People who entertain at home want their drinks, glasses, bar tools and table linen in one place. It should look like a good piece of furniture when shut and work as a bar when open. They need a free-standing wooden drinks cabinet: dark figured wood outside, warmer red wood inside.

The host stands at it to pour. When it is open, everything inside must be in view and in reach, and the floor in front must stay free for guests. Small things are kept sorted, so that one lot can be taken without disturbing another. A crate of bottles is kept on the floor underneath and pulled out from the front.

The cabinet lives in a heated room at 30 to 70 % humidity, and drinks get spilled on it. Owners will slide it across the floor fully loaded. It must stay upright when empty, with the front opened to its worst position and all the sorted storage drawn two-thirds out.

A small cabinet shop builds it to order. Moulds and dies can't be paid for at this volume.

| Need | Target or limit |
|---|---|
| Volume | 20 a year |
| Space when shut | 1,200 wide, 600 deep, 1,700 mm high |
| Space when open for serving | 2,100 mm wide, same depth |
| Pouring surface above floor | 800 to 1,050 mm |
| Bottles, with glasses above them | 310 and 170 mm tall, both at once |
| Bottle load | 20 kg |
| Glass load, evenly spread | 10 kg, at most 3 mm sag |
| Sorted small things | at least 6 lots, each 45 mm high and 3 kg |
| Pull to draw one full lot 220 mm forward | at most 20 N |
| Free height underneath | at least 400 mm |
| Hand push on the edge of the opened front, past its travel | 60 N, no damage |
| Empty mass | at most 80 kg |

# The design

**Stacking the heights**

The pouring surface and the crate fix the layout. A chest down to the floor leaves no room for the crate, so a case stands on an open stand 595 mm high. Its rails are 38 mm high, which leaves 557 mm free. Small things go below the pouring deck, where they can be seen from above. Four rows at 75 mm put the deck's top at 930 mm.

Bottles stand on the deck and glasses on a shelf. The shelf has five levels, 36 mm apart. On the fourth there is 350 mm below the glass and 196 mm above it, so both heights fit at once. The case ends at 1,500 mm.

**Opening the front without blocking the room**

Sliding doors uncover only half the inside at a time. Hinged doors uncover it all, but each is 464 mm wide. On hinges that stop at 110°, the free edge would stand about 440 mm in front of the axis and break the 600 mm depth limit. The doors have to pass about 161° to come back within it.

So each door turns about an axis 3.5 mm outside the case side. At 90° it already stands clear of the drawers. At 180° it lies parallel to the front, and the pair never spans more than 1,874 mm.

Offset knife hinges at the door's ends carry it. A continuous hinge would show a metal line over the full height. The door is 871 mm tall, so three small pivots on the same axis help to keep its edge straight. Their eyes stand 1 mm apart, so the lower knife hinge alone carries the weight. The price is hinge ears that stand 9.5 mm outside the case side.

There is no stay. The door's outer corner meets the front post at 198°, only 22.5 mm behind the axis. A 60 N push at mid-height of the free edge therefore loads the hinges with 60 × 468 / 22.5 = 1,250 N. That is about 620 N each, or 125 N a screw if all five share it.

Two sprung ball catches hold each door. At top and bottom, the shut doors meet the case's rebate only on a 120 mm land beside the catches. Elsewhere they stand 1 mm clear, so they don't bind near the hinge.

**Eight drawers and the deck above them**

One column of drawers would be nearly 880 mm wide and 370 mm deep, a shape that jams when pulled at one end. The deck would also span 880 mm. In 12 mm plywood (6 GPa) it would sag about 5 mm under 20 kg, onto drawers with a 1 mm gap. A central divider eases both problems and gives two columns, eight drawers in all. Half the deck then sags about 0.3 mm.

Rails between the fronts would use up height. Ball-bearing slides run more easily but need about 13 mm a side and show steel. I hang the drawers on waxed maple runners in grooves in their sides, which takes a 1.5 mm gap. Inside, each drawer's sides are 50 mm high and its back 44 mm.

Friction is the cost. A full drawer weighs about 43 N. Drawn 220 mm, its centre of gravity is 71 mm ahead of the front bearing, with 136 mm of groove behind it. The rear then pushes up with 22 N, and the pull is (65 + 22) × 0.2 = 17 N.

**The glass shelf**

The shelf is toughened glass, 6 mm thick, on four pins with silicone sleeves. Over an 843 mm span, 10 kg plus its own 5 kg makes it sag 2.4 mm. Glass 5 mm thick would sag 3.9 mm and miss the limit.

**A stand with no bars between its legs**

Stretchers would block the crate, so the joints at the top take all the racking. Full, the cabinet weighs about 123 kg. At a floor friction of 0.4, each foot drags with about 120 N, which makes 69 Nm at the rail. Each rail end has twin tenons of 10 × 24 mm. Their bending stress is 69,000 / 1,920 = 36 MPa, against about 100 MPa for beech. Pushed high up, the cabinet leans on two feet, which doubles that to 72 MPa. Glued and screwed corner blocks help.

The front legs stand on the diagonal and put their feet 44 mm ahead of the case. The rear legs stand square and reach only 18 mm behind it, so the cabinet can stand close to a wall.

Empty and with everything open, the cabinet has 125 − 20 = 105 Nm in hand against tipping. A 30 kg child at the free edge of a door that points straight ahead hangs 400 mm in front of the feet, and 300 × 0.40 = 120 Nm would bring it down. Two steel loops for wall straps are therefore screwed through the back into the edge of the top, 1,488 mm above the floor. Even if the cabinet's own weight is left out, they hold back only 120 / 1.49 = 81 N. Should one loop take it all, each of its two screws carries 40 N, against an estimated 300 N. Two webbing straps with buckles, two more loops for the wall, and screws and plugs for them must come in the box; they aren't in the parts list yet.

**Wide panels in a changing climate**

A solid board as wide as a door core would move about 5 mm between dry and damp seasons, and the doors meet with a 1.5 mm gap. All wide panels are therefore plywood. Solid rosewood would also add about 12 kg and use up the mass limit. Rosewood veneer, 0.6 mm thick, covers the sides, top and door fronts, and mahogany the inside. Solid rosewood lippings and posts take the hinges, catches and knocks.

**Making twenty a year**

- Plywood is routed flat on a vacuum table, so stopped housings have round ends. Those for the divider end behind its lipping.
- Stand parts are beech, the legs and rails under a rosewood-tinted lacquer. The legs are mortised while the blank is still square, and the mortises are chiselled square.
- Lippings and posts keep one main section along their length, with rebates open to a face.
- Drawer sides and backs are maple and the fronts mahogany. One dovetail cutter shapes both sockets and tails.
- Pulls are milled and knobs turned from brass bar, then silvered. Both have a neck that leaves room for fingers.
- Show faces are lacquered against spills after gluing and sanding. Runners are waxed instead.

Hinges, pivots, catches, strikes, strap loops, straps, shelf pins, sockets, sleeves, glass, dowels, screws and the knobs' hanger bolts are bought.

**Order of assembly**

1. Glue the legs to the long rails, join the two frames with the side rails, then fit the corner blocks.
2. Screw the runners to the sides and divider, and press in the pin sockets.
3. Glue up the case, square it with the back, and veneer the sides, then the top over its joints.
4. Dowel on the lippings and posts, then fit the catches and the posts' pivot eyes.
5. Screw the case to the stand from below, and the strap loops to its back.
6. Build the doors, slide them in open from the side, drop in the pivot pins and screw on the hinges.
7. Fit the drawers, then the shelf pins and the glass.

**Check against the brief**

| Target | Verdict |
|---|---|
| Volume | met: no made part needs a mould or die |
| Space when shut | met: 1,059 × 520 × 1,500 mm over the legs |
| Space when open | met: 1,874 mm wide, if the doors are swung past 161° |
| Pouring surface | met: 930 mm |
| Bottles and glasses | met: 350 and 196 mm |
| All in view and in reach | met for bottles and glasses; small things show only in a drawn drawer, so the buyer must be asked if that will do |
| Bottle load | to be worked out: deck sags about 0.3 mm, or 0.6 mm with all of it on one half; creep may make that 1.1 mm and close the 1 mm gap, so the top drawer fronts must be lower |
| Glass load | met: 2.4 mm |
| Sorted lots | met: 8, each with 59 mm free above its floor; 3 kg bends the 4 mm bottom, held on four edges, by about 1.2 mm at most |
| Pull | to be tested: 17 N while waxed; above a friction of about 0.23 it fails |
| Free height | met: 557 mm |
| 60 N push | to be tested: 125 N a screw, or up to 250 N if pushed near a corner, against an estimated 300 N |
| Sliding when loaded | to be tested: tenons bend at up to 72 of about 100 MPa, the glue is unproven; if a joint opens, the tenons must be taller |
| Upright when empty | met by estimate: the doors tip with 20 Nm, the case and stand resist with about 125 Nm |
| Humidity and spills | to be tested: a 74 mm drawer front swells about 0.9 mm from dry to damp, against a 1 mm gap; a lacquer that withstands spirits has yet to be chosen |
| Mass | met by estimate: 69 kg |

I accept only the heavier pull and the side play; the other weak spots stay open. A drawer pulled out by mistake can hurt someone. The need to hold it is missed and must be met before release; the model still lacks the drawer stops:

- The doors swing 18° past straight, and their stop has a short lever. If the push harms the hinges, they need more screws.
- At two-thirds out, a full drawer needs about 24 N.
- Drawers have 1.2 mm of side play, so upright gaps can wander from 0.7 to 3.1 mm.
- Drawers have no out-stop. They can serve as trays, but they can also be pulled out by mistake. Each must get a stop that holds it beyond two-thirds out and lets go only when released by hand; how it fits beside the runners has to be worked out.
- The straps do nothing until the owner has fixed them to a sound wall. Where children live, the cabinet must be strapped. Unstrapped, it can still fall on a child, so ballast low at the back must be worked out before release.

design.py (build123d, millimetres) builds the pieces and their assembly, and ends with product, the parts list, where each made piece names the folder of its shop programs. Its other words: bodies: what moves as one, the first standing still; joins: how the copies of a body hold; joints: a tree, each at 0 in the pose drawn; stops: copies that meet at the end of a range; followers: pushed along until they touch; order: each copy with the way it comes from, and how far; show: about six seconds of the product at work; carries: the load of its use; yearly: how many are made in a year; spec: the ratings, loads, sizes and flows of such a product. Part 1 of 2:

FILE: design.py
"""Bar cabinet on a stand: two doors, a glass shelf and eight side-hung drawers."""
from math import atan, degrees, radians, sqrt, tan

from build123d import *


LEFT, RIGHT = HANDS = (-1, 1)
FIT = 0.2  # room for glue in housings and mortises
PILOT = 0.7  # of a wood screw's diameter
CLEARANCE = {3: 3.4, 4: 4.5}
VENEER = 0.6

# Case. Its heights count from the top of the stand, its depths from its front edge.
STAND_H = 595
CASE_W, CASE_H = 930, 905
CASE_D = 450
SIDE_T, TOP_T, BOTTOM_T, DECK_T = 25, 18, 22, 12
BACK_T, DIVIDER_T = 6, 18
FRONT_Y = 50  # panels and drawer fronts begin behind the lippings
REBATE, HOUSING, DECK_HOUSING = 12, 6, 4  # depths
HOUSING_R = 5  # corners of the stopped housings
LIPPING, FLUTE_R, FLUTE_DEPTH = 6, 10, 3
POST_D = 27
DOWEL_D, DOWEL_L, DOWEL_IN_SOLID = 8, 35, 16
FIXING_X = (-345, -115, 115, 345)  # lipping dowels and stand screws
FIXING_Z = (95, 450, 810)  # post dowels and back screws
BACK_SCREW_X, BACK_SCREW_L = (-220, 220), 20
LOOP_X, LOOP_W, LOOP_H, LOOP_T = (-345, 345), 50, 12, 5.5  # for wall straps of 25 mm webbing
LOOP_SLOT_W, LOOP_SLOT_T, LOOP_SCREWS, LOOP_SCREW_L = 26, 3, (-19, 19), 40
INNER_W = CASE_W - 2 * SIDE_T
INNER_D, PANEL_D = CASE_D - BACK_T, CASE_D - FRONT_Y
CEILING = CASE_H - TOP_T
PANEL_W, DECK_W = INNER_W + 2 * REBATE, INNER_W + 2 * HOUSING - FIT
DOWEL_HOLE, PANEL_DOWEL_HOLE = DOWEL_IN_SOLID + 0.5, DOWEL_L - DOWEL_IN_SOLID + 0.5
BACK_PILOT = BACK_SCREW_L - BACK_T + 1
LOOP_Y = (CEILING - BOTTOM_T + REBATE) / 2  # from the middle of the back
LOOP_SCREW_X = [x + at for x in LOOP_X for at in LOOP_SCREWS]
LOOP_PILOT = LOOP_SCREW_L - LOOP_T - BACK_T + 1

# Shelf
GLASS_T, GLASS_FRONT, GLASS_PLAY = 6, 60, 3
PIN_D, PIN_REST_L, SLEEVE_D = 5, 18, 7  # standard 5 mm shelf pins
SLEEVE_GIVE = 0.2  # under the glass
SOCKET_D, SOCKET_L, SOCKET_RIM = 6.5, 9, 0.4
PIN_Y, PIN_Z, PIN_PITCH, PIN_LEVELS = (80, 395), 646, 36, 5
PIN_HOLE = SOCKET_L + 1

# Drawers. Heights in the box count from the lower edge of its sides.
ROWS, ROW_PITCH, GAP, SIDE_GAP = 4, 75, 1, 1.5
FRONT_T = 18
BOX_L, BOX_H, BOX_LIFT, BOX_T = 370, 62, 4, 14
BOX_BACK_T, BOX_BACK_H, BOX_BACK_AT = 10, 56, 348  # housed in the sides
BOX_BOTTOM_T, BOX_GROOVE = 4, 5
TAIL_W, TAIL_L, TAIL_ANGLE, TAIL_Z = 13, 10, 14, (10, 31, 52)  # half-blind dovetails
RUNNER_L, RUNNER_H, RUNNER_T, RUNNER_LET_IN = 365, 18, 8, 3  # waxed
RUNNER_NOSE, TRACK_R = 5, 7  # the nose stops the drawer in its track
LEAD_L, LEAD_DEPTH = 10, 1.5  # a ramp in the mouth of the track centres the drawer
RUNNER_PLAY, SIDE_PLAY = 0.5, 0.8  # under and beside each runner
DIVIDER_PLAY = 0.4  # the divider's runners stand further out, and keep neighbouring fronts apart
RUNNER_SCREWS, RUNNER_SCREW_L = (-150, 130), 16  # staggered across the divider
PULL_X, PULL_W, PULL_H, PULL_R, PULL_BEVEL = 202, 57, 24, 3, 2.5
PULL_T, NECK_W, NECK_H, NECK_L = 6, 36, 10, 12
PULL_SCREWS, PULL_SCREW_L, M4_THREAD, M4_HOLE = (-12, 12), 25, 10, 13
FRONT_H = ROW_PITCH - GAP
BOX_W = INNER_W / 2 - DIVIDER_T / 2 - 2 * SIDE_GAP
BOX_X = DIVIDER_T / 2 + SIDE_GAP + BOX_W / 2
BOX_Y = FRONT_Y + FRONT_T
BOX_SPAN = BOX_W - 2 * (BOX_T - BOX_GROOVE) - 2 * FIT
LIP_W = (DIVIDER_T + SIDE_GAP) / 2
TAIL_SLOPE = TAIL_L * tan(radians(TAIL_ANGLE))
TRACK_H, TRACK_DEPTH = RUNNER_H + RUNNER_PLAY, RUNNER_T - RUNNER_LET_IN - SIDE_GAP + SIDE_PLAY
ROW_Z = [BOTTOM_T + GAP + row * ROW_PITCH for row in range(ROWS)]
RUNNER_Y = BOX_Y + RUNNER_NOSE + RUNNER_L / 2
RUNNER_Z = [z + BOX_LIFT + (BOX_H + RUNNER_PLAY) / 2 for z in ROW_Z]
DIVIDER_LET_IN, RUNNER_PILOT = RUNNER_LET_IN - SIDE_PLAY + DIVIDER_PLAY, RUNNER_SCREW_L - RUNNER_T + 0.5
DECK_Z = ROW_Z[-1] + ROW_PITCH
DIVIDER_Y, DIVIDER_Z = BOX_Y - TAIL_L + GAP + LIPPING, (BOTTOM_T - HOUSING, DECK_Z + DECK_HOUSING)

# Doors. Their widths count from the hinge axis.
DOOR_OPEN = {LEFT: 163, RIGHT: 169}
DOOR_T = 22
DOOR_STOP, DOOR_GAP = 5, 2
STOP_L, STOP_RAMP = 120, 10  # the shut doors touch the case only here, beside the catches
HINGE_LIPPING, BEAD = 16, 2  # the veneers cover all of it but the bead
TONGUE = 6  # of the long lippings
AXIS_OUT = 3.5
LEAF_W, LEAF_T, LEAF_L, LEAF_SCREWS = 12, 3, 105, (42, 57, 72, 87, 102)  # offset knife hinge
LEAF_LET_IN, LEAF_PIN, CASE_LEAF_SCREW_L, DOOR_LEAF_SCREW_L = 2.5, 5, 10, 25
EAR_ROOM, END_PLAY = 18, 0.5  # the upper hinges are sunk by the play
PIVOT_Z = [34 + 293 * n for n in range(3)]
EYE_D, EYE_T, EYE_GAP = 6, 2.5, 1  # the gap keeps the door's weight off the eyes
PIVOT_PIN, PIVOT_PIN_L, PIVOT_PLAY = 3, 8, 0.3  # a loose pin
SHANK_D, SHANK_L, SHANK_PITCH = 4, 22, 1.25  # screwed in at 45 degrees, and set by half turns
CATCH_AT, CATCH_D, CATCH_L, FLANGE_D, FLANGE_T = 438, 10, 10, 12, 0.5  # bullet catch
BALL_D, BALL_PROUD = 8, 3
STRIKE_D, STRIKE_H, STRIKE_LET_IN, STRIKE_PIN = 14, 2, 1.5, 4
KNOB_AT, KNOB_D, KNOB_H, KNOB_RIM, KNOB_CROWN = 432, 34, 24, 3, 4  # flower knob
STEM_D, STEM_R, PETALS, NOTCH_W, NOTCH_AT = 14, 3, 6, 4, 12
BOLT_IN_DOOR, BOLT_IN_KNOB = 16, 9
AXIS_X = CASE_W / 2 + AXIS_OUT
POST_Y = FRONT_Y - POST_D
AXIS_Y = (DOOR_T + POST_Y) / 2  # midway between the shut door and the post
CRANK = AXIS_Y - DOOR_T / 2  # from the axis to the middle of the door's edge
DOOR_LIMIT = 180 + 2 * degrees(atan(AXIS_OUT / AXIS_Y))  # the door's outer corner meets the post from end to end
OPENING = CEILING - BOTTOM_T + 2 * DOOR_STOP
DOOR_Z = (CEILING + BOTTOM_T) / 2
DOOR_FROM, DOOR_TO = AXIS_OUT, AXIS_X - SIDE_GAP / 2
CORE_H = OPENING - 2 * (DOOR_GAP + LIPPING)
CORE_FROM, CORE_TO = DOOR_FROM + HINGE_LIPPING, DOOR_TO - LIPPING
CORE_T, VENEER_X = DOOR_T - 2 * VENEER, (DOOR_FROM + BEAD + CORE_TO) / 2
POST_EYE_Z, DOOR_EYE_Z = ([z + way * (EYE_T + EYE_GAP) / 2 for z in PIVOT_Z] for way in (-1, 1))
SHANK_PILOT, CATCH_HOLE = SHANK_L + 1.5, CATCH_L + 0.3
LEAF_PROUD = LEAF_T - LEAF_LET_IN
CASE_LEAF_PILOT = CASE_LEAF_SCREW_L - LEAF_PROUD + 0.5
DOOR_LEAF_PILOT = DOOR_LEAF_SCREW_L - LIPPING + 1

# Veneers, along and across the grain. Rosewood outside; mahogany inside, where the panels' sheets come veneered.
TOP_VENEER, SIDE_VENEER = (CASE_W, PANEL_D), (CASE_H - VENEER, PANEL_D)
TOP_BANDING, BOTTOM_BANDING = ((t - DOOR_STOP, CASE_W) for t in (TOP_T, BOTTOM_T))
DOOR_VENEER = (CORE_H, CORE_TO - DOOR_FROM - BEAD)
DRAWER_VENEER, DECK_BANDING = (FRONT_H, BOX_W + LIP_W), (DECK_T, INNER_W - FIT)  # cut in order from one sheet
KNOB_HOLE, PULL_HOLES = [VENEER_X - KNOB_AT], [BOX_X - LIP_W / 2 - PULL_X + x for x in PULL_SCREWS]

# Stand. Legs count from the corner where the rails' outer faces would meet.
STAND_W, STAND_MARGIN = 984, 15
RAIL_H, RAIL_BEVEL = 38, 4
RAIL_W = 42
LEG_OUT, FOOT_OUT, FOOT_W = 23, 16, 51  # front legs, along and across the diagonal
SHOULDER_R, COVE_R = 42, 15
REAR_LEG, REAR_FOOT, REAR_PROUD, REAR_CHAMFER = 54, 45, 3, 3
TENON_W, TENON_H, TENON_INSET, TENON_GAP, MITRE_GAP = 10, 24, 6, 8, 0.5  # twin tenons, mitred in the leg
BLOCK_L, BLOCK_ARM, BLOCK_STEP, BLOCK_R = 80, 20, 48, 8  # corner blocks
BLOCK_SCREW_AT, STAND_SCREW_L = 66, 40
STAND_SCREW_IN, SINK_D, SINK_DEPTH = 29, 10, 12  # from the rail's outer face
STAND_D = CASE_D + 2 * STAND_MARGIN
LEG_W = RAIL_W * sqrt(2)
TAPER_TOP = STAND_H - RAIL_H - COVE_R
REAR_IN = REAR_LEG - REAR_PROUD
TENON_Z, TENON_L = STAND_H - RAIL_H / 2, RAIL_W - MITRE_GAP  # to where the mitre meets the outer face
TENON_Y = [-TENON_INSET - TENON_W / 2 - n * (TENON_W + TENON_GAP) for n in range(2)]
MORTISES = [(y, RAIL_W + y + TENON_W / 2) for y in TENON_Y]  # middle and depth
FRONT_RAIL_L, BACK_RAIL_L = STAND_W - 2 * RAIL_W, STAND_W - 2 * REAR_IN
SIDE_RAIL_L = STAND_D - RAIL_W - REAR_IN
SIDE_RAIL_SHIFT = (REAR_IN - RAIL_W) / 2  # toward the front
BLOCK_SCREW_X, BLOCK_SCREW_Y = (size / 2 - RAIL_W - BLOCK_SCREW_AT for size in (STAND_W, STAND_D))
LONG_PILOTS = (-BLOCK_SCREW_X, BLOCK_SCREW_X)
SIDE_PILOTS = (SIDE_RAIL_SHIFT - BLOCK_SCREW_Y, SIDE_RAIL_SHIFT + BLOCK_SCREW_Y)
STAND_SCREW_Y = STAND_SCREW_IN - STAND_MARGIN
STAND_PILOT = STAND_SCREW_L - RAIL_H + SINK_DEPTH + 0.5
BLOCK_PILOT = STAND_SCREW_L - BLOCK_ARM + 1

UP, DOWN = Vector(0, 0, 1), Vector(0, 0, -1)
X, Y = Vector(1, 0, 0), Vector(0, 1, 0)
ADD, CUT = Mode.ADD, Mode.SUBTRACT


def slab(x, y, z, mode=ADD):
    """A block between two values on each axis."""
    with Locations((min(x), min(y), min(z))):
        Box(abs(x[1] - x[0]), abs(y[1] - y[0]), abs(z[1] - z[0]), align=Align.MIN, mode=mode)


def holes(points, along, d, depth):
    """Holes drilled from points on a face."""
    with Locations(*[Plane(point, z_dir=along).location for point in points]):
        Cylinder(d / 2, depth, align=(Align.CENTER, Align.CENTER, Align.MIN), mode=CUT)


def screw_holes(points, along, d, depth):
    """Countersunk clearance holes for wood screws of diameter d."""
    with Locations(*[Plane(point, z_dir=-along).location for point in points]):
        CounterSinkHole(CLEARANCE[d] / 2, d, depth, counter_sink_angle=90)


def turned(*profile):
    """A body of revolution about z, from (radius, z) points."""
    with BuildPart() as body:
        with BuildSketch(Plane.XZ):
            Polygon(*profile, align=None)
        revolve(axis=Axis.Z)
    return body.part


def plus_minus(size):
    return -size / 2, size / 2


# Stand

def mortises(inset):
    """Twin mortises in both joint faces of a leg, their corners cut square."""
    with BuildPart() as cuts:
        for y, depth in MORTISES:
            with BuildSketch(Plane.YZ.offset(-inset), Plane.XZ.offset(inset - depth)):
                with Locations((y, TENON_Z)):
                    Rectangle(TENON_W + FIT, TENON_H + FIT)
            extrude(amount=depth)
    return cuts.part


def make_front_leg():
    diagonal, across = Plane.XZ.rotated((0, 0, 45)), Plane.YZ.rotated((0, 0, 45))
    with BuildPart() as leg:
        with BuildSketch(diagonal):
            Polygon((-LEG_W, 0), (FOOT_OUT, 0), (LEG_OUT, STAND_H - SHOULDER_R), (LEG_OUT, STAND_H),
                    (-LEG_W, STAND_H), align=None)
            with Locations((LEG_OUT, STAND_H)):
                Rectangle(SHOULDER_R, SHOULDER_R, align=Align.MAX, mode=CUT)
            with Locations((LEG_OUT - SHOULDER_R, STAND_H - SHOULDER_R)):
                Circle(SHOULDER_R)
        extrude(amount=LEG_W, both=True)
        with BuildSketch(across.offset(-LEG_W)):
            Polygon((0, 0), (FOOT_W / 2, 0), (LEG_W / 2, TAPER_TOP), (LEG_W / 2, STAND_H), (0, STAND_H), align=None)
            mirror(about=Plane.YZ)
        extrude(amount=2 * LEG_W, mode=Mode.INTERSECT)
        for face in (Plane.XZ, Plane.YZ):
            with BuildSketch(face.offset(-LEG_W)):
                with BuildLine():
                    Polyline((-RAIL_W, STAND_H - RAIL_H), (-RAIL_W, STAND_H), (LEG_W, STAND_H), (LEG_W, 0),
                             (COVE_R - RAIL_W, 0), (COVE_R - RAIL_W, TAPER_TOP))
                    RadiusArc((COVE_R - RAIL_W, TAPER_TOP), (-RAIL_W, STAND_H - RAIL_H), -COVE_R)
                make_face()
            extrude(amount=2 * LEG_W, mode=Mode.INTERSECT)
        add(mortises(RAIL_W), mode=CUT)
    return leg.part


def make_rear_leg():
    with BuildPart() as leg:
        for z, size in ((0, REAR_FOOT), (TAPER_TOP, REAR_LEG), (STAND_H, REAR_LEG)):
            with BuildSketch(Plane((REAR_PROUD, REAR_PROUD, z))) as section:
                Rectangle(size, size, align=Align.MAX)
                chamfer(section.vertices().sort_by(Axis((0, 0, 0), (1, 1, 0)))[:3], REAR_CHAMFER)
        loft(ruled=True)
        add(mortises(REAR_IN), mode=CUT)
    return leg.part


def make_rail(length, block_screws, case_screws=(), bevel=0):
    """Outer face at y = 0, twin tenons at each end."""
    with BuildPart() as rail:
        slab(plus_minus(length), (-RAIL_W, 0), plus_minus(RAIL_H))
        if bevel:
            chamfer(rail.edges().group_by(Axis.Y)[-1].sort_by(Axis.Z)[0], bevel)
        with BuildSketch():
            for y in TENON_Y:
                with Locations((0, y)):
                    Trapezoid(length + 2 * (TENON_L + y) + TENON_W, TENON_W, 45, rotation=180)
        extrude(amount=TENON_H / 2, both=True)
        holes([(x, -RAIL_W) for x in block_screws], Y, 4 * PILOT, BLOCK_PILOT)
        for x in case_screws:
            holes([(x, -STAND_SCREW_IN, -RAIL_H / 2)], UP, SINK_D, SINK_DEPTH)
            screw_holes([(x, -STAND_SCREW_IN, SINK_DEPTH - RAIL_H / 2)], UP, 4, RAIL_H)
    return rail.part


def make_front_rail():
    return make_rail(FRONT_RAIL_L, LONG_PILOTS, FIXING_X, RAIL_BEVEL)


def make_back_rail():
    return make_rail(BACK_RAIL_L, LONG_PILOTS, FIXING_X)


def make_side_rail():
    return make_rail(SIDE_RAIL_L, SIDE_PILOTS)


BLOCK_HALF = [(BLOCK_ARM, 0), (BLOCK_L, 0), (BLOCK_L, BLOCK_ARM), (BLOCK_STEP, BLOCK_ARM)]
BLOCK_OUTLINE = [Vector(p).rotate(Axis.Z, 45) for p in BLOCK_HALF + [(b, a) for a, b in BLOCK_HALF[::-1]]]
BLOCK_SEATS = [Rot(0, 0, 45) * Plane(at, z_dir=normal).location
               for at, normal in (((BLOCK_SCREW_AT, BLOCK_ARM, -RAIL_H / 2), Y),
                                  ((BLOCK_ARM, BLOCK_SCREW_AT, -RAIL_H / 2), X))]


def make_corner_block():
    """The grain runs across the corner; the steps seat the screws square to the rails."""
    with BuildPart() as block:
        with BuildSketch() as outline:
            Polygon(*BLOCK_OUTLINE, align=None)
            fillet(outline.vertices().sort_by_distance((0, BLOCK_STEP))[:2], BLOCK_R)
        extrude(amount=-RAIL_H)
        with Locations(*BLOCK_SEATS):
            CounterSinkHole(CLEARANCE[4] / 2, 4, BLOCK_ARM, counter_sink_angle=90)
    return block.part


# Case. Panels lie with their inner face at z = 0; upright ones have their height along x.

def runner_pilots(hand):
    return [(z, hand * RUNNER_Y - at) for z in RUNNER_Z for at in RUNNER_SCREWS]


def runner_seats(hand, depth):
    """What is cut away for one column of runners."""
    with BuildPart() as seats:
        with BuildSketch():
            with Locations(*[(z, hand * RUNNER_Y) for z in RUNNER_Z]):
                SlotOverall(RUNNER_L + FIT, RUNNER_H + FIT, rotation=90)
        extrude(amount=-depth)
        with BuildSketch():
            with Locations(*runner_pilots(hand)):
                Circle(3 * PILOT / 2)
        extrude(amount=-depth - RUNNER_PILOT)
    return seats.part


def pin_holes(hand):
    return [(PIN_Z + (level - PIN_LEVELS // 2) * PIN_PITCH, hand * y) for y in PIN_Y for level in range(PIN_LEVELS)]


def make_side(hand):
    depth = (hand * FRONT_Y, hand * CASE_D)
    with BuildPart() as side:
        slab((0, CASE_H - VENEER), depth, (VENEER - SIDE_T, 0))
        slab((0, BOTTOM_T), depth, (-REBATE, 0), CUT)
        slab((CEILING, CASE_H), depth, (-REBATE, 0), CUT)
        slab((0, CASE_H), (hand * INNER_D, hand * CASE_D), (-REBATE, 0), CUT)
        slab((DECK_Z, DECK_Z + DECK_T + FIT), depth, (-HOUSING, 0), CUT)
        add(runner_seats(hand, RUNNER_LET_IN), mode=CUT)
        holes(pin_holes(hand), DOWN, SOCKET_D, PIN_HOLE)
        holes([(z, hand * FRONT_Y, -SIDE_T / 2) for z in FIXING_Z], hand * Y, DOWEL_D, PANEL_DOWEL_HOLE)
        holes([(z, hand * INNER_D, -REBATE / 2) for z in FIXING_Z], -hand * Y, 3 * PILOT, BACK_PILOT)
    return side.part


def case_panel(t, veneer=0):
    with BuildPart() as panel:
        slab(plus_minus(PANEL_W), (FRONT_Y, CASE_D), (veneer - t, 0))
        slab(plus_minus(PANEL_W), (INNER_D, CASE_D), (-REBATE, 0), CUT)
        holes([(x, FRONT_Y, -t / 2) for x in FIXING_X], Y, DOWEL_D, PANEL_DOWEL_HOLE)
        holes([(x, INNER_D, -REBATE / 2) for x in BACK_SCREW_X], -Y, 3 * PILOT, BACK_PILOT)
    return panel.part


def make_top():
    with BuildPart() as top:
        add(case_panel(TOP_T, VENEER))
        holes([(x, INNER_D, -REBATE / 2) for x in LOOP_SCREW_X], -Y, 4 * PILOT, LOOP_PILOT)
    return top.part


def divider_housing(depth):
    """Its round corners end behind the face of the divider's lipping."""
    with BuildPart() as housing:
        with BuildSketch():
            with Locations((0, DIVIDER_Y - HOUSING_R)):
                RectangleRounded(DIVIDER_T + FIT, CASE_D, HOUSING_R, align=(Align.CENTER, Align.MIN))
        extrude(amount=-depth)
    return housing.part


def make_bottom():
    with BuildPart() as bottom:
        add(case_panel(BOTTOM_T))
        add(divider_housing(HOUSING), mode=CUT)
        holes([(x, CASE_D - STAND_SCREW_Y, -BOTTOM_T) for x in FIXING_X], UP, 4 * PILOT, STAND_PILOT)
    return bottom.part


def make_deck():
    """Underside at z = 0."""
    with BuildPart() as deck:
        slab(plus_minus(DECK_W), (FRONT_Y, INNER_D), (-DECK_T, 0))
        add(divider_housing(DECK_HOUSING), mode=CUT)
    return deck.part


def make_divider():
    with BuildPart() as divider:
        slab(DIVIDER_Z, (DIVIDER_Y, INNER_D), (-DIVIDER_T, 0))
        add(runner_seats(RIGHT, DIVIDER_LET_IN), mode=CUT)
        add(Pos(0, 0, -DIVIDER_T) * Rot(180, 0, 0) * runner_seats(LEFT, DIVIDER_LET_IN), mode=CUT)
    return divider.part


def make_divider_lipping():
    with BuildPart() as lipping:
        slab((BOTTOM_T, DECK_Z), (DIVIDER_Y - LIPPING, DIVIDER_Y), (-DIVIDER_T, 0))
    return lipping.part


def make_veneer(size, screws=()):
    """The grain runs along x."""
    with BuildPart() as veneer:
        slab(*map(plus_minus, size), (0, VENEER))
        for y in screws:
            holes([(0, y)], UP, CLEARANCE[4], VENEER)
    return veneer.part


BACK_W, BACK_H = PANEL_W - 2 * FIT, CEILING - BOTTOM_T + 2 * REBATE - 2 * FIT

BACK_SCREWS = ([(x, z - DOOR_Z) for x in plus_minus(INNER_W + REBATE) for z in FIXING_Z]
               + [(x, y) for x in BACK_SCREW_X for y in plus_minus(CEILING - BOTTOM_T + REBATE)])


def make_back():
    """Outer face at z = 0."""
    with BuildPart() as back:
        slab(plus_minus(BACK_W), plus_minus(BACK_H), (-BACK_T, 0))
        screw_holes(BACK_SCREWS, DOWN, 3, BACK_T)
        holes([(x, LOOP_Y) for x in LOOP_SCREW_X], DOWN, CLEARANCE[4], BACK_T)
    return back.part


LEAF_PILOTS = [(hand * (AXIS_X - at), DOOR_T / 2) for hand in HANDS for at in LEAF_SCREWS]
CATCH_HOLES = [(hand * (AXIS_X - CATCH_AT), DOOR_T / 2) for hand in HANDS]
EARS = [(hand * AXIS_X, AXIS_Y) for hand in HANDS]
SHOULDER = [(CASE_W / 2, POST_Y), (STOP_L / 2 + STOP_RAMP, POST_Y), (STOP_L / 2, DOOR_T)]  # half of the doors' rebate


def leaf_blank(hand, w, depth, start=0):
    """A knife hinge's bar along x, and its neck out to the ear on the door's axis."""
    with BuildPart() as blank:
        with BuildSketch():
            SlotCenterPoint(((start + LEAF_L) / 2, 0), (LEAF_L, 0), w)
            SlotCenterPoint((CRANK / 2, hand * CRANK / 2), (CRANK, 0), w)
        extrude(amount=-depth)
    return blank.part

def case_lipping(t, sunk=0):
    """The rebate stops the doors and takes their hinges and catches."""
    with BuildPart() as lipping:
        slab(plus_minus(CASE_W), (VENEER, FRONT_Y), (-t, 0))
        with BuildSketch():
            Polygon((0, 0), (CASE_W / 2, 0), *SHOULDER, (0, DOOR_T), align=None)
            mirror(about=Plane.YZ)
        extrude(amount=DOOR_STOP, dir=DOWN, mode=CUT)
        for hand in HANDS:
            with Locations(Pos(hand * AXIS_X, DOOR_T / 2, -DOOR_STOP) * Rot(0, 0, 90 + 90 * hand)):
                add(leaf_blank(-hand, LEAF_W + FIT, LEAF_LET_IN + sunk), mode=CUT)
        holes(EARS, DOWN, EAR_ROOM, DOOR_STOP + LEAF_LET_IN + sunk)
        holes([(x, y, -DOOR_STOP) for x, y in LEAF_PILOTS], DOWN, 3 * PILOT, CASE_LEAF_PILOT + sunk)
        with Locations(*[(x, y, -DOOR_STOP) for x, y in CATCH_HOLES]):
            CounterBoreHole(CATCH_D / 2, FLANGE_D / 2, FLANGE_T, CATCH_HOLE)
        holes([(x, FRONT_Y, -t / 2) for x in FIXING_X], -Y, DOWEL_D, DOWEL_HOLE)
    return lipping.part


def make_top_lipping():
    return case_lipping(TOP_T, END_PLAY)


def make_bottom_lipping():
    with BuildPart() as lipping:
        add(case_lipping(BOTTOM_T))
        holes([(x, STAND_SCREW_Y, -BOTTOM_T) for x in FIXING_X], UP, 4 * PILOT, STAND_PILOT)
    return lipping.part


def post_pilots(hand):
    """For the pivot eyes, from the door's axis."""
    points = [(z, -hand * (SIDE_T / 2 + AXIS_OUT), POST_Y - AXIS_Y) for z in POST_EYE_Z]
    return points, (hand * Y + DOWN).normalized(), SHANK_D * PILOT, SHANK_PILOT


def make_post(hand):
    """Fluted front face at z = 0."""
    with BuildPart() as post:
        with BuildSketch(Plane.YZ.offset(BOTTOM_T)):
            Rectangle(SIDE_T, POST_D, align=(Align.CENTER, Align.MAX))
            with Locations((0, FLUTE_R - FLUTE_DEPTH)):
                Circle(FLUTE_R, mode=CUT)
        extrude(amount=CEILING - BOTTOM_T)
        holes([(z, 0, -POST_D) for z in FIXING_Z], UP, DOWEL_D, DOWEL_HOLE)
        holes(*post_pilots(hand))
    return post.part


def make_runner():
    with BuildPart() as runner:
        with BuildSketch():
            SlotOverall(RUNNER_L, RUNNER_H)
        extrude(amount=-RUNNER_T)
        screw_holes([(x, 0) for x in RUNNER_SCREWS], DOWN, 3, RUNNER_T)
    return runner.part


# Drawers. Boards lie with their inner face at z = 0 and their height along y.

GROOVE_Y = (TAIL_Z[0] - BOX_BOTTOM_T / 2, TAIL_Z[0] + BOX_BOTTOM_T / 2 + FIT)
SOCKET_X = (BOX_W - BOX_T) / 2


def dovetail(width):
    """What the cutter sweeps: down from z = 0, round at x = 0 and open toward +x."""
    half = [(0, 0), (0, -TAIL_L), (width / 2, -TAIL_L), (width / 2 - TAIL_SLOPE, 0)]
    with BuildPart() as tail:
        with BuildSketch(Plane.YZ):
            Polygon(*half, align=None)
            mirror(about=Plane.YZ)
        extrude(amount=BOX_T / 2)
        with BuildSketch(Plane.YZ):
            Polygon(*half, align=None)
        revolve(axis=Axis.Z, revolution_arc=180)
    return tail.part


def pull_holes(hand):
    return [(hand * (BOX_X - PULL_X) + x, FRONT_H / 2 - BOX_LIFT) for x in PULL_SCREWS]


def make_drawer_front(hand):
    """The lip at the inner end covers half the divider."""
    height = (-BOX_LIFT, FRONT_H - BOX_LIFT)
    socket = dovetail(TAIL_W)
    with BuildPart() as front:
        slab(plus_minus(BOX_W), height, (-FRONT_T, 0))
        slab((hand * BOX_W / 2, hand * (BOX_W / 2 + LIP_W)), height, (-FRONT_T, -TAIL_L))
        with Locations(*[Pos(end * SOCKET_X, y) * Rot(0, 0, 90 - 90 * end) for end in HANDS for y in TAIL_Z]):
            add(socket, mode=CUT)
        slab((-SOCKET_X, SOCKET_X), GROOVE_Y, (-BOX_GROOVE, 0), CUT)
        holes(pull_holes(hand), DOWN, CLEARANCE[4], FRONT_T)
    return front.part


def make_drawer_side(hand):
    """Shoulder at x = 0; the track for the runner is in the outer face."""
    tail = dovetail(TAIL_W - FIT)
    with BuildPart() as side:
        slab((0, BOX_L), (0, BOX_H), (-BOX_T, 0))
        with Locations(*[Pos(0, y, -BOX_T / 2) * Rot(0, 90, 0) for y in TAIL_Z]):
            add(tail)
        slab((-TAIL_L, BOX_L), GROOVE_Y, (-BOX_GROOVE, 0), CUT)
        slab((BOX_BACK_AT, BOX_BACK_AT + BOX_BACK_T + FIT), (0, BOX_H), (-BOX_GROOVE, 0), CUT)
        with BuildSketch(Plane.XY.offset(-BOX_T)):
            with Locations((RUNNER_NOSE, BOX_H / 2)):
                RectangleRounded(BOX_L + TRACK_R, TRACK_H, TRACK_R, align=(Align.MIN, Align.CENTER))
        extrude(amount=TRACK_DEPTH, mode=CUT)
        with BuildSketch(Plane((BOX_L, BOX_H / 2, TRACK_DEPTH - BOX_T), x_dir=X, z_dir=-Y)):
            Polygon((-2 * LEAD_L, -LEAD_DEPTH), (0, -LEAD_DEPTH), (0, LEAD_DEPTH), align=None)
        extrude(amount=TRACK_H / 2, both=True, mode=CUT)
    return side.part if hand == LEFT else mirror(side.part, Plane.YZ)


def make_drawer_back():
    with BuildPart() as back:
        slab(plus_minus(BOX_SPAN), (0, BOX_BACK_H), (-BOX_BACK_T, 0))
        slab(plus_minus(BOX_SPAN), GROOVE_Y, (-BOX_GROOVE, 0), CUT)
    return back.part


BOX_BOTTOM_Y = (FIT - BOX_GROOVE, BOX_BACK_AT + BOX_GROOVE - FIT)


def make_drawer_bottom():
    with BuildPart() as bottom:
        slab(plus_minus(BOX_SPAN), BOX_BOTTOM_Y, (-BOX_BOTTOM_T, 0))
    return bottom.part


def make_pull():
    with BuildPart() as pull:
        with BuildSketch():
            SlotOverall(NECK_W, NECK_H)
        extrude(amount=NECK_L)
        with BuildSketch(Plane.XY.offset(NECK_L)):
            RectangleRounded(PULL_W, PULL_H, PULL_R)
        extrude(amount=PULL_T)
        chamfer(pull.edges().group_by(Axis.Z)[-1], PULL_BEVEL)
        holes([(x, 0) for x in PULL_SCREWS], UP, 4, M4_THREAD)
        holes([(x, 0) for x in PULL_SCREWS], UP, 3.3, M4_HOLE)
    return pull.part


# Doors

def make_door_core():
    """The door's outer face is at z = 0."""
    with BuildPart() as core:
        slab((CORE_FROM, CORE_TO), plus_minus(CORE_H), (VENEER - DOOR_T, -VENEER))
        with Locations((CORE_FROM, 0, -DOOR_T / 2), (CORE_TO, 0, -DOOR_T / 2)):
            Box(2 * (TONGUE + FIT), CORE_H, TONGUE + FIT, mode=CUT)
        holes([(KNOB_AT, 0)], DOWN, 4 * PILOT, BOLT_IN_DOOR + 1)
        for end in HANDS:
            holes([(x, end * CORE_H / 2, -DOOR_T / 2) for x in LEAF_SCREWS], -end * Y, 3 * PILOT, DOOR_LEAF_PILOT)
    return core.part


def make_end_lipping(hand):
    """Each door has one of either hand. The strike's recess runs out inward, to let the ball in."""
    with BuildPart() as lipping:
        slab((DOOR_FROM, DOOR_TO), plus_minus(DOOR_T), (-LIPPING, 0))
        add(leaf_blank(-hand, LEAF_W + FIT, LEAF_LET_IN), mode=CUT)
        holes([(x, 0) for x in LEAF_SCREWS], DOWN, 3 * PILOT, LIPPING)
        with BuildSketch():
            SlotCenterPoint((CATCH_AT, -hand * DOOR_T / 2), (CATCH_AT, 0), STRIKE_D + FIT)
        extrude(amount=-STRIKE_LET_IN, mode=CUT)
        holes([(CATCH_AT, 0)], DOWN, STRIKE_PIN, LIPPING)
    return lipping.part


def door_pilots(hand):
    """For the pivot eyes, from the door's axis."""
    points = [(0, -hand * CRANK, z - DOOR_Z) for z in DOOR_EYE_Z]
    return points, (X + hand * Y).normalized(), SHANK_D * PILOT, SHANK_PILOT


def make_hinge_lipping(hand):
    with BuildPart() as lipping:
        for to, t in ((DOOR_FROM + BEAD, DOOR_T), (CORE_FROM, CORE_T), (CORE_FROM + TONGUE, TONGUE)):
            slab((DOOR_FROM, to), plus_minus(t), plus_minus(CORE_H))
        holes(*door_pilots(hand))
    return lipping.part


def make_meeting_lipping():
    with BuildPart() as lipping:
        slab((CORE_TO, DOOR_TO), plus_minus(DOOR_T), plus_minus(CORE_H))
        slab((CORE_TO - TONGUE, CORE_TO), plus_minus(TONGUE), plus_minus(CORE_H))
    return lipping.part


KNOB_UNDER = KNOB_H - KNOB_CROWN - KNOB_RIM
CROWN_R = (KNOB_D ** 2 / 4 + KNOB_CROWN ** 2) / (2 * KNOB_CROWN)


def make_knob():
    with BuildPart() as knob:
        with BuildSketch(Plane.XZ) as profile:
            with BuildLine():
                Polyline((0, KNOB_H), (0, 0), (STEM_D / 2, 0), (STEM_D / 2, KNOB_UNDER), (KNOB_D / 2, KNOB_UNDER),
                         (KNOB_D / 2, KNOB_H - KNOB_CROWN))
                RadiusArc((KNOB_D / 2, KNOB_H - KNOB_CROWN), (0, KNOB_H), -CROWN_R)
            make_face()
            fillet(profile.vertices().sort_by_distance((STEM_D / 2, KNOB_UNDER))[0], STEM_R)
        revolve(axis=Axis.Z)
        with BuildSketch(Plane.XY.offset(KNOB_UNDER)):
            with PolarLocations(KNOB_D / 2, PETALS):
                SlotCenterToCenter(KNOB_D - 2 * NOTCH_AT, NOTCH_W)
        extrude(amount=KNOB_H, mode=CUT)
        holes([(0, 0)], UP, 4, M4_THREAD)
        holes([(0, 0)], UP, 3.3, M4_HOLE)
    return knob.part


# Bought parts

def make_wood_screw(d, length):
    return turned((0, 0), (0, -length), (d / 2, 1.2 * d - length), (d / 2, -d / 2), (d, 0))


def make_strap_loop():
    """A bridge that the strap passes under; its feet stand at z = 0."""
    with BuildPart() as loop:
        slab(plus_minus(LOOP_W), plus_minus(LOOP_H), (0, LOOP_T))
        slab(plus_minus(LOOP_SLOT_W), plus_minus(LOOP_H), (0, LOOP_SLOT_T), CUT)
        screw_holes([(x, 0, LOOP_T) for x in LOOP_SCREWS], DOWN, 4, LOOP_T)
    return loop.part


def make_pull_screw():
    return turned((0, 3.1), (0, -PULL_SCREW_L), (2, -PULL_SCREW_L), (2, 0), (4, 0), (4, 1.4), (2.5, 3.1))


def make_hanger_bolt():
    return turned((0, BOLT_IN_KNOB), (0, -BOLT_IN_DOOR), (2, 3 - BOLT_IN_DOOR), (2, BOLT_IN_KNOB))


def make_dowel():
    r, inner = DOWEL_D / 2 - 0.03, DOWEL_IN_SOLID - DOWEL_L
    return turned((0, inner), (r, inner), (r, DOWEL_IN_SOLID), (0, DOWEL_IN_SOLID))


def make_pin_socket():
    bore, r = PIN_D / 2, SOCKET_D / 2 + 0.1
    return turned((bore, -SOCKET_L), (r, -SOCKET_L), (r, 0), (4, 0), (4, SOCKET_RIM), (bore, SOCKET_RIM))


def make_shelf_pin():
    """A slip fit. The collar lies behind the end of the glass, so the pin can't work out."""
    r = PIN_D / 2 - 0.03
    return turned((0, -SOCKET_L), (r, -SOCKET_L), (r, 0), (4, 0), (4, 1), (r, 1), (r, PIN_REST_L), (0, PIN_REST_L))


def make_pin_sleeve():
    """It grips the glass, and its flange keeps the glass off the collar."""
    bore, r = PIN_D / 2 - 0.05, SLEEVE_D / 2
    return turned((bore, 1), (5, 1), (5, 1.6), (r, 1.6), (r, PIN_REST_L), (bore, PIN_REST_L))


def make_shelf():
    with BuildPart() as glass:
        slab(plus_minus(INNER_W - 2 * GLASS_PLAY), (GLASS_FRONT, INNER_D - GLASS_PLAY), (0, GLASS_T))
        chamfer(glass.edges(), 0.5)
    return glass.part


def make_leaf(hand, with_pin):
    """One leaf of a knife hinge; the case's leaf carries the washer and the pin."""
    ear = (0, hand * CRANK)
    with BuildPart() as leaf:
        add(leaf_blank(hand, LEAF_W, LEAF_T, AXIS_OUT + LEAF_W / 2))
        screw_holes([(x, 0) for x in LEAF_SCREWS], DOWN, 3, LEAF_T)
        if with_pin:
            washer = DOOR_GAP - 2 * LEAF_PROUD
            r, tip = LEAF_PIN / 2, washer + LEAF_T + END_PLAY
            with Locations(ear):
                add(turned((0, 0), (5, 0), (5, washer), (r, washer), (r, tip), (0, tip)))
        else:
            holes([ear], DOWN, LEAF_PIN + 0.1, LEAF_T)
    return leaf.part


def make_pivot_eye():
    """A ball with two flats, on a screw that points to -z."""
    with BuildPart() as eye:
        Sphere(EYE_D / 2)
        add(turned((0, 0), (0, -SHANK_L), (1.2, -SHANK_L), (SHANK_D / 2, 1.5 - SHANK_L), (SHANK_D / 2, 0)))
        for way in HANDS:
            slab((way * EYE_T / 2, way * EYE_D), plus_minus(EYE_D), plus_minus(2 * AXIS_OUT), CUT)
        holes([(-EYE_T, 0)], X, PIVOT_PIN + PIVOT_PLAY, 2 * EYE_T)
    return eye.part


def make_pivot_pin():
    r = PIVOT_PIN / 2
    return turned((0, 1), (0, -PIVOT_PIN_L), (r - 0.5, -PIVOT_PIN_L), (r, 1 - PIVOT_PIN_L), (r, 0), (2.5, 0), (2.5, 1))


def make_catch():
    """The flange seats it flush."""
    r, flange, bore, floor = CATCH_D / 2 - 0.03, (FLANGE_D - FIT) / 2, BALL_D / 2 + 0.05, 1 - CATCH_L
    return turned((0, -CATCH_L), (r, -CATCH_L), (r, -FLANGE_T), (flange, -FLANGE_T), (flange, 0), (bore - 0.14, 0),
                  (bore, -0.6), (bore, floor), (0, floor))


def make_catch_ball():
    return Pos(0, 0, BALL_PROUD - BALL_D / 2) * Sphere(BALL_D / 2)


def make_strike():
    """A cone of 25 degrees leads the ball into the dimple."""
    r, rim = STRIKE_PIN / 2 - 0.03, STRIKE_D / 2
    return turned((0, -4), (r, -4), (r, 0), (rim, 0), (rim, 0.2), (3.1, STRIKE_H), (2.2, STRIKE_H), (0, STRIKE_H - 1.25))


# Places

def place(origin, x_dir, z_dir):
    return Plane(origin, x_dir=x_dir, z_dir=z_dir).location


def spread(places, offsets):
    return [where * offset for where in places for offset in offsets]


def points(coordinates):
    return [Pos(*point) for point in coordinates]


FLIP, CASE = Rot(180, 0, 0), Pos(0, 0, STAND_H)
FRONT_CORNERS = [Pos(hand * STAND_W / 2, -STAND_MARGIN) * Rot(0, 0, 45 * hand - 135) for hand in HANDS]
REAR_CORNERS = [Pos(hand * STAND_W / 2, CASE_D + STAND_MARGIN) * Rot(0, 0, 45 - 45 * hand) for hand in HANDS]
LONG_RAILS = [place((0, -STAND_MARGIN, TENON_Z), -X, UP), Pos(0, CASE_D + STAND_MARGIN, TENON_Z)]
SIDE_RAILS = [place((hand * STAND_W / 2, CASE_D / 2 - SIDE_RAIL_SHIFT, TENON_Z), Y, hand * DOWN) for hand in HANDS]
BLOCKS = spread(FRONT_CORNERS + REAR_CORNERS, [Pos(-RAIL_W, -RAIL_W, STAND_H) * Rot(0, 0, 135)])
STAND_SCREWS = spread(LONG_RAILS, [Pos(x, -STAND_SCREW_IN, SINK_DEPTH - RAIL_H / 2) * FLIP for x in FIXING_X])

SIDES = {hand: CASE * place((hand * INNER_W / 2, 0, 0), UP, -hand * X) for hand in HANDS}
POSTS = {hand: CASE * place((hand * (CASE_W - SIDE_T) / 2, POST_Y, 0), UP, -Y) for hand in HANDS}
BOTTOM, TOP = CASE * Pos(0, 0, BOTTOM_T), CASE * place((0, 0, CEILING), -X, DOWN)
DECK, BACK = CASE * place((0, 0, DECK_Z), -X, DOWN), CASE * place((0, CASE_D, DOOR_Z), -X, Y)
LOOPS = [BACK * Pos(x, LOOP_Y, 0) for x in LOOP_X]
DIVIDER = CASE * place((-DIVIDER_T / 2, 0, 0), UP, -X)
RUNNER_WALLS = [(SIDES[LEFT], LEFT, RUNNER_LET_IN), (DIVIDER, RIGHT, DIVIDER_LET_IN),
                (DIVIDER * Pos(0, 0, -DIVIDER_T) * FLIP, LEFT, DIVIDER_LET_IN), (SIDES[RIGHT], RIGHT, RUNNER_LET_IN)]
RUNNERS = [wall * Pos(z, hand * RUNNER_Y, RUNNER_T - depth) * Rot(0, 0, -90) for wall, hand, depth in RUNNER_WALLS for z in RUNNER_Z]
DOWELS = ([panel * place((x, FRONT_Y, -t / 2), X, -Y) for panel, t in ((BOTTOM, BOTTOM_T), (TOP, TOP_T)) for x in FIXING_X]
          + spread(POSTS.values(), points((z, 0, -POST_D) for z in FIXING_Z)))
SOCKETS = [SIDES[hand] * at for hand in HANDS for at in points(pin_holes(hand))]
SHELF_PINS = [SIDES[hand] * Pos(PIN_Z, hand * y, SOCKET_RIM) for hand in HANDS for y in PIN_Y]
OUTSIDE = CASE * Pos(0, FRONT_Y + PANEL_D / 2)
SIDE_VENEERS = [OUTSIDE * place((hand * (CASE_W / 2 - VENEER), 0, SIDE_VENEER[0] / 2), UP, hand * X) for hand in HANDS]
FACING = CASE * place((0, 0, 0), UP, -Y)  # the front of the case, x upward

BOXES = {hand: [CASE * Pos(hand * BOX_X, BOX_Y, z + BOX_LIFT) for z in ROW_Z] for hand in HANDS}
ALL_BOXES = BOXES[LEFT] + BOXES[RIGHT]

FRONTS = {hand: spread(BOXES[hand], [place((0, 0, 0), -X, Y)]) for hand in HANDS}
BOX_SIDES = {hand: spread(ALL_BOXES, [place((hand * (BOX_W / 2 - BOX_T), 0, 0), -hand * Y, -hand * X)]) for hand in HANDS}
FACES = {hand: spread(BOXES[hand], [Pos(0, -FRONT_T, FRONT_H / 2 - BOX_LIFT)]) for hand in HANDS}
DRAWER_VENEERS = [face * place((-hand * LIP_W / 2, 0, 0), hand * UP, -Y) for hand in HANDS for face in FACES[hand]]
PULLS = [face * place((hand * (PULL_X - BOX_X), -VENEER, 0), X, -Y) for hand in HANDS for face in FACES[hand]]

AXES = {hand: CASE * Pos(hand * AXIS_X, AXIS_Y, DOOR_Z) * Rot(0, 0, 90 + 90 * hand) for hand in HANDS}
SWUNG = {hand: AXES[hand] * Rot(0, 0, hand * DOOR_OPEN[hand]) for hand in HANDS}
SHUT, DOORS = ({hand: axes[hand] * Pos(0, hand * CRANK) for hand in HANDS} for axes in (AXES, SWUNG))
ENDS = [Pos(0, 0, -OPENING / 2), Pos(0, 0, OPENING / 2) * FLIP]
CASE_ENDS, DOOR_ENDS = spread(SHUT.values(), ENDS), spread(spread(DOORS.values(), ENDS), [Pos(0, 0, DOOR_GAP) * FLIP])
CASE_LEAVES = [at * Pos(0, 0, LEAF_PROUD - sunk) for at, sunk in zip(CASE_ENDS, 2 * [0, END_PLAY])]
DOOR_LEAVES = spread(DOOR_ENDS, [Pos(0, 0, LEAF_PROUD)])
HINGES = {LEFT: (1, 2), RIGHT: (0, 3)}  # the door ends that take each hand; like hinges lie crosswise
CORES = [DOORS[hand] * Rot(-90 * hand, 0, 0) * Pos(0, 0, DOOR_T / 2) for hand in HANDS]
DOOR_FACES, DOOR_LININGS = (spread(CORES, [Pos(VENEER_X, 0, -depth) * Rot(0, 0, 90)]) for depth in (VENEER, DOOR_T))
ON_LEAF = points((x, 0) for x in LEAF_SCREWS)

POST_EYES = [AXES[hand] * place((0, 0, z - DOOR_Z), UP, hand * Y - X) for hand in HANDS for z in POST_EYE_Z]
DOOR_EYES = [SWUNG[hand] * place((0, 0, z - DOOR_Z), UP, -hand * Y - X) for hand in HANDS for z in DOOR_EYE_Z]
PIVOT_PINS = spread(SWUNG.values(), points((0, 0, z + EYE_T / 2 - DOOR_Z) for z in DOOR_EYE_Z))
CATCHES, KNOBS = spread(CASE_ENDS, [Pos(CATCH_AT, 0)]), spread(CORES, [Pos(KNOB_AT, 0)])

if __name__ == "__main__":
    front_leg, rear_leg, side_rail, block = make_front_leg(), make_rear_leg(), make_side_rail(), make_corner_block()
    runner, dowel, socket, shelf_pin, sleeve = make_runner(), make_dowel(), make_pin_socket(), make_shelf_pin(), make_pin_sleeve()
    side_veneer, drawer_veneer = make_veneer(SIDE_VENEER), make_veneer(DRAWER_VENEER, PULL_HOLES)
    door_face, door_lining = make_veneer(DOOR_VENEER, KNOB_HOLE), make_veneer(DOOR_VENEER)
    left_front, right_front = make_drawer_front(LEFT), make_drawer_front(RIGHT)
    left_side, right_side = make_drawer_side(LEFT), make_drawer_side(RIGHT)
    box_back, box_bottom, pull, pull_screw = make_drawer_back(), make_drawer_bottom(), make_pull(), make_pull_screw()
    core, knob, bolt = make_door_core(), make_knob(), make_hanger_bolt()
    end_lipping, meeting_lipping = {hand: make_end_lipping(hand) for hand in HANDS}, make_meeting_lipping()
    eye, pivot_pin = make_pivot_eye(), make_pivot_pin()
    case_leaf, door_leaf = {hand: make_leaf(hand, True) for hand in HANDS}, {hand: make_leaf(-hand, False) for hand in HANDS}
    catch, ball, strike = make_catch(), make_catch_ball(), make_strike()
    stand_screw, back_screw = make_wood_screw(4, STAND_SCREW_L), make_wood_screw(3, BACK_SCREW_L)
    runner_screw = make_wood_screw(3, RUNNER_SCREW_L)
    strap_loop, loop_screw = make_strap_loop(), make_wood_screw(4, LOOP_SCREW_L)
    case_screw, door_screw = make_wood_screw(3, CASE_LEAF_SCREW_L), make_wood_screw(3, DOOR_LEAF_SCREW_L)
    assembly = Compound(children=[
        *[at * front_leg for at in FRONT_CORNERS],  # Front leg
        *[at * rear_leg for at in REAR_CORNERS],  # Rear leg
        LONG_RAILS[0] * make_front_rail(),  # Front rail-1
        LONG_RAILS[1] * make_back_rail(),  # Back rail-1
        *[at * side_rail for at in SIDE_RAILS],  # Side rail
        *[at * block for at in BLOCKS],  # Corner block
        *[at * stand_screw for at in spread(BLOCKS, BLOCK_SEATS)],  # Block screw
        *[at * stand_screw for at in STAND_SCREWS],  # Stand screw
        SIDES[LEFT] * make_side(LEFT),  # Left side-1
        SIDES[RIGHT] * make_side(RIGHT),  # Right side-1
        BOTTOM * make_bottom(),  # Bottom-1
        TOP * make_top(),  # Top-1
        DECK * make_deck(),  # Deck-1
        DIVIDER * make_divider(),  # Divider-1
        DIVIDER * make_divider_lipping(),  # Divider lipping-1
        BACK * make_back(),  # Back-1
        *[BACK * at * back_screw for at in points(BACK_SCREWS)],  # Back screw
        *[at * strap_loop for at in LOOPS],  # Strap loop
        *[at * loop_screw for at in spread(LOOPS, points((x, 0, LOOP_T) for x in LOOP_SCREWS))],  # Loop screw
        BOTTOM * make_bottom_lipping(),  # Bottom lipping-1
        TOP * make_top_lipping(),  # Top lipping-1
        POSTS[LEFT] * make_post(LEFT),  # Left post-1
        POSTS[RIGHT] * make_post(RIGHT),  # Right post-1
        *[at * dowel for at in DOWELS],  # Dowel
        *[at * side_veneer for at in SIDE_VENEERS],  # Side veneer
        OUTSIDE * Pos(0, 0, CASE_H - VENEER) * make_veneer(TOP_VENEER),  # Top veneer-1
        FACING * Pos(CASE_H - TOP_BANDING[0] / 2, 0, -VENEER) * make_veneer(TOP_BANDING),  # Top banding-1
        FACING * Pos(BOTTOM_BANDING[0] / 2, 0, -VENEER) * make_veneer(BOTTOM_BANDING),  # Bottom banding-1
        FACING * Pos(DECK_Z + DECK_T / 2, 0, -FRONT_Y) * make_veneer(DECK_BANDING),  # Deck banding-1
        *[at * runner for at in RUNNERS],  # Runner
        *[at * runner_screw for at in spread(RUNNERS, points((x, 0) for x in RUNNER_SCREWS))],  # Runner screw
        *[at * socket for at in SOCKETS],  # Pin socket
        *[at * shelf_pin for at in SHELF_PINS],  # Shelf pin
        *[at * sleeve for at in SHELF_PINS],  # Pin sleeve
        CASE * Pos(0, 0, PIN_Z + SLEEVE_D / 2 - SLEEVE_GIVE) * make_shelf(),  # Shelf-1
        *[at * left_front for at in FRONTS[LEFT]],  # Left drawer front
        *[at * right_front for at in FRONTS[RIGHT]],  # Right drawer front
        *[at * drawer_veneer for at in DRAWER_VENEERS],  # Drawer veneer
        *[at * left_side for at in BOX_SIDES[LEFT]],  # Left drawer side
        *[at * right_side for at in BOX_SIDES[RIGHT]],  # Right drawer side
        *[at * place((0, BOX_BACK_AT, 0), X, -Y) * box_back for at in ALL_BOXES],  # Drawer back
        *[at * Pos(0, 0, GROOVE_Y[0] + BOX_BOTTOM_T) * box_bottom for at in ALL_BOXES],  # Drawer bottom
        *[at * pull for at in PULLS],  # Pull
        *[at * FLIP * pull_screw for at in spread(PULLS, points((x, 0, -FRONT_T - VENEER) for x in PULL_SCREWS))],  # Pull screw
        *[at * core for at in CORES],  # Door core
        *[at * door_face for at in DOOR_FACES],  # Door face
        *[at * door_lining for at in DOOR_LININGS],  # Door lining
        *[DOOR_ENDS[n] * end_lipping[LEFT] for n in HINGES[LEFT]],  # Left end lipping
        *[DOOR_ENDS[n] * end_lipping[RIGHT] for n in HINGES[RIGHT]],  # Right end lipping
        DOORS[LEFT] * make_hinge_lipping(LEFT),  # Left hinge lipping-1
        DOORS[RIGHT] * make_hinge_lipping(RIGHT),  # Right hinge lipping-1
        *[at * meeting_lipping for at in DOORS.values()],  # Meeting lipping
        *[at * knob for at in KNOBS],  # Knob
        *[at * bolt for at in KNOBS],  # Hanger bolt
        *[CASE_LEAVES[n] * case_leaf[LEFT] for n in HINGES[LEFT]],  # Left case leaf
        *[CASE_LEAVES[n] * case_leaf[RIGHT] for n in HINGES[RIGHT]],  # Right case leaf
        *[DOOR_LEAVES[n] * door_leaf[LEFT] for n in HINGES[LEFT]],  # Left door leaf
        *[DOOR_LEAVES[n] * door_leaf[RIGHT] for n in HINGES[RIGHT]],  # Right door leaf
        *[at * case_screw for at in spread(CASE_LEAVES, ON_LEAF)],  # Case leaf screw
        *[at * door_screw for at in spread(DOOR_LEAVES, ON_LEAF)],  # Door leaf screw
        *[at * eye for at in POST_EYES + DOOR_EYES],  # Pivot eye
        *[at * pivot_pin for at in PIVOT_PINS],  # Pivot pin
        *[at * catch for at in CATCHES],  # Catch
        *[at * ball for at in CATCHES],  # Catch ball
        *[at * Pos(CATCH_AT, 0, -STRIKE_LET_IN) * strike for at in DOOR_ENDS],  # Strike
    ])


# The product

def copies(name, count, batch=0):
    """The names of one batch of copies."""
    return [f"{name}-{batch * count + n + 1}" for n in range(count)]


def put(names, way=None, travel=60):
    names = [names] if isinstance(names, str) else names
    return {"put": names} if way is None else {"put": names, "from": list(way), "travel": travel}


def group(name, *steps):
    return {"group": name, "steps": list(steps)}


def glue(piece, *others):
    return [[piece, other, "glue"] for other in others]


def facing(at):
    return [round(value, 6) for value in Plane(at).z_dir]


def members(steps):
    return [name for step in steps for name in step["put"]]


WORD = {LEFT: "Left", RIGHT: "Right"}
bodies, joins, joints, stops, followers, order = {"frame": []}, [], [], [], [], []

order += [put("Front rail-1"), put("Front leg-1", -X), put("Front leg-2", X), put(copies("Side rail", 2), Y),
          group("rear frame", put("Back rail-1"), put("Rear leg-1", -X), put("Rear leg-2", X)),
          put("@rear frame", Y), put(copies("Corner block", 4), UP)]
order += [put(f"Block screw-{n + 1}", facing(at)) for n, at in enumerate(spread(BLOCKS, BLOCK_SEATS))]
for n in (1, 2):
    joins += glue(f"Front leg-{n}", "Front rail-1", f"Side rail-{n}") + glue(f"Rear leg-{n}", "Back rail-1", f"Side rail-{n}")
    joins += glue(f"Corner block-{n}", "Front rail-1", f"Side rail-{n}")
    joins += glue(f"Corner block-{n + 2}", "Back rail-1", f"Side rail-{n}")


def runner_steps(wall):
    way = facing(RUNNER_WALLS[wall][0])
    return put(copies("Runner", ROWS, wall), way), put(copies("Runner screw", 2 * ROWS, wall), way)


def socket_step(wall):
    return put(copies("Pin socket", len(SOCKETS) // 2, wall), -HANDS[wall] * X)
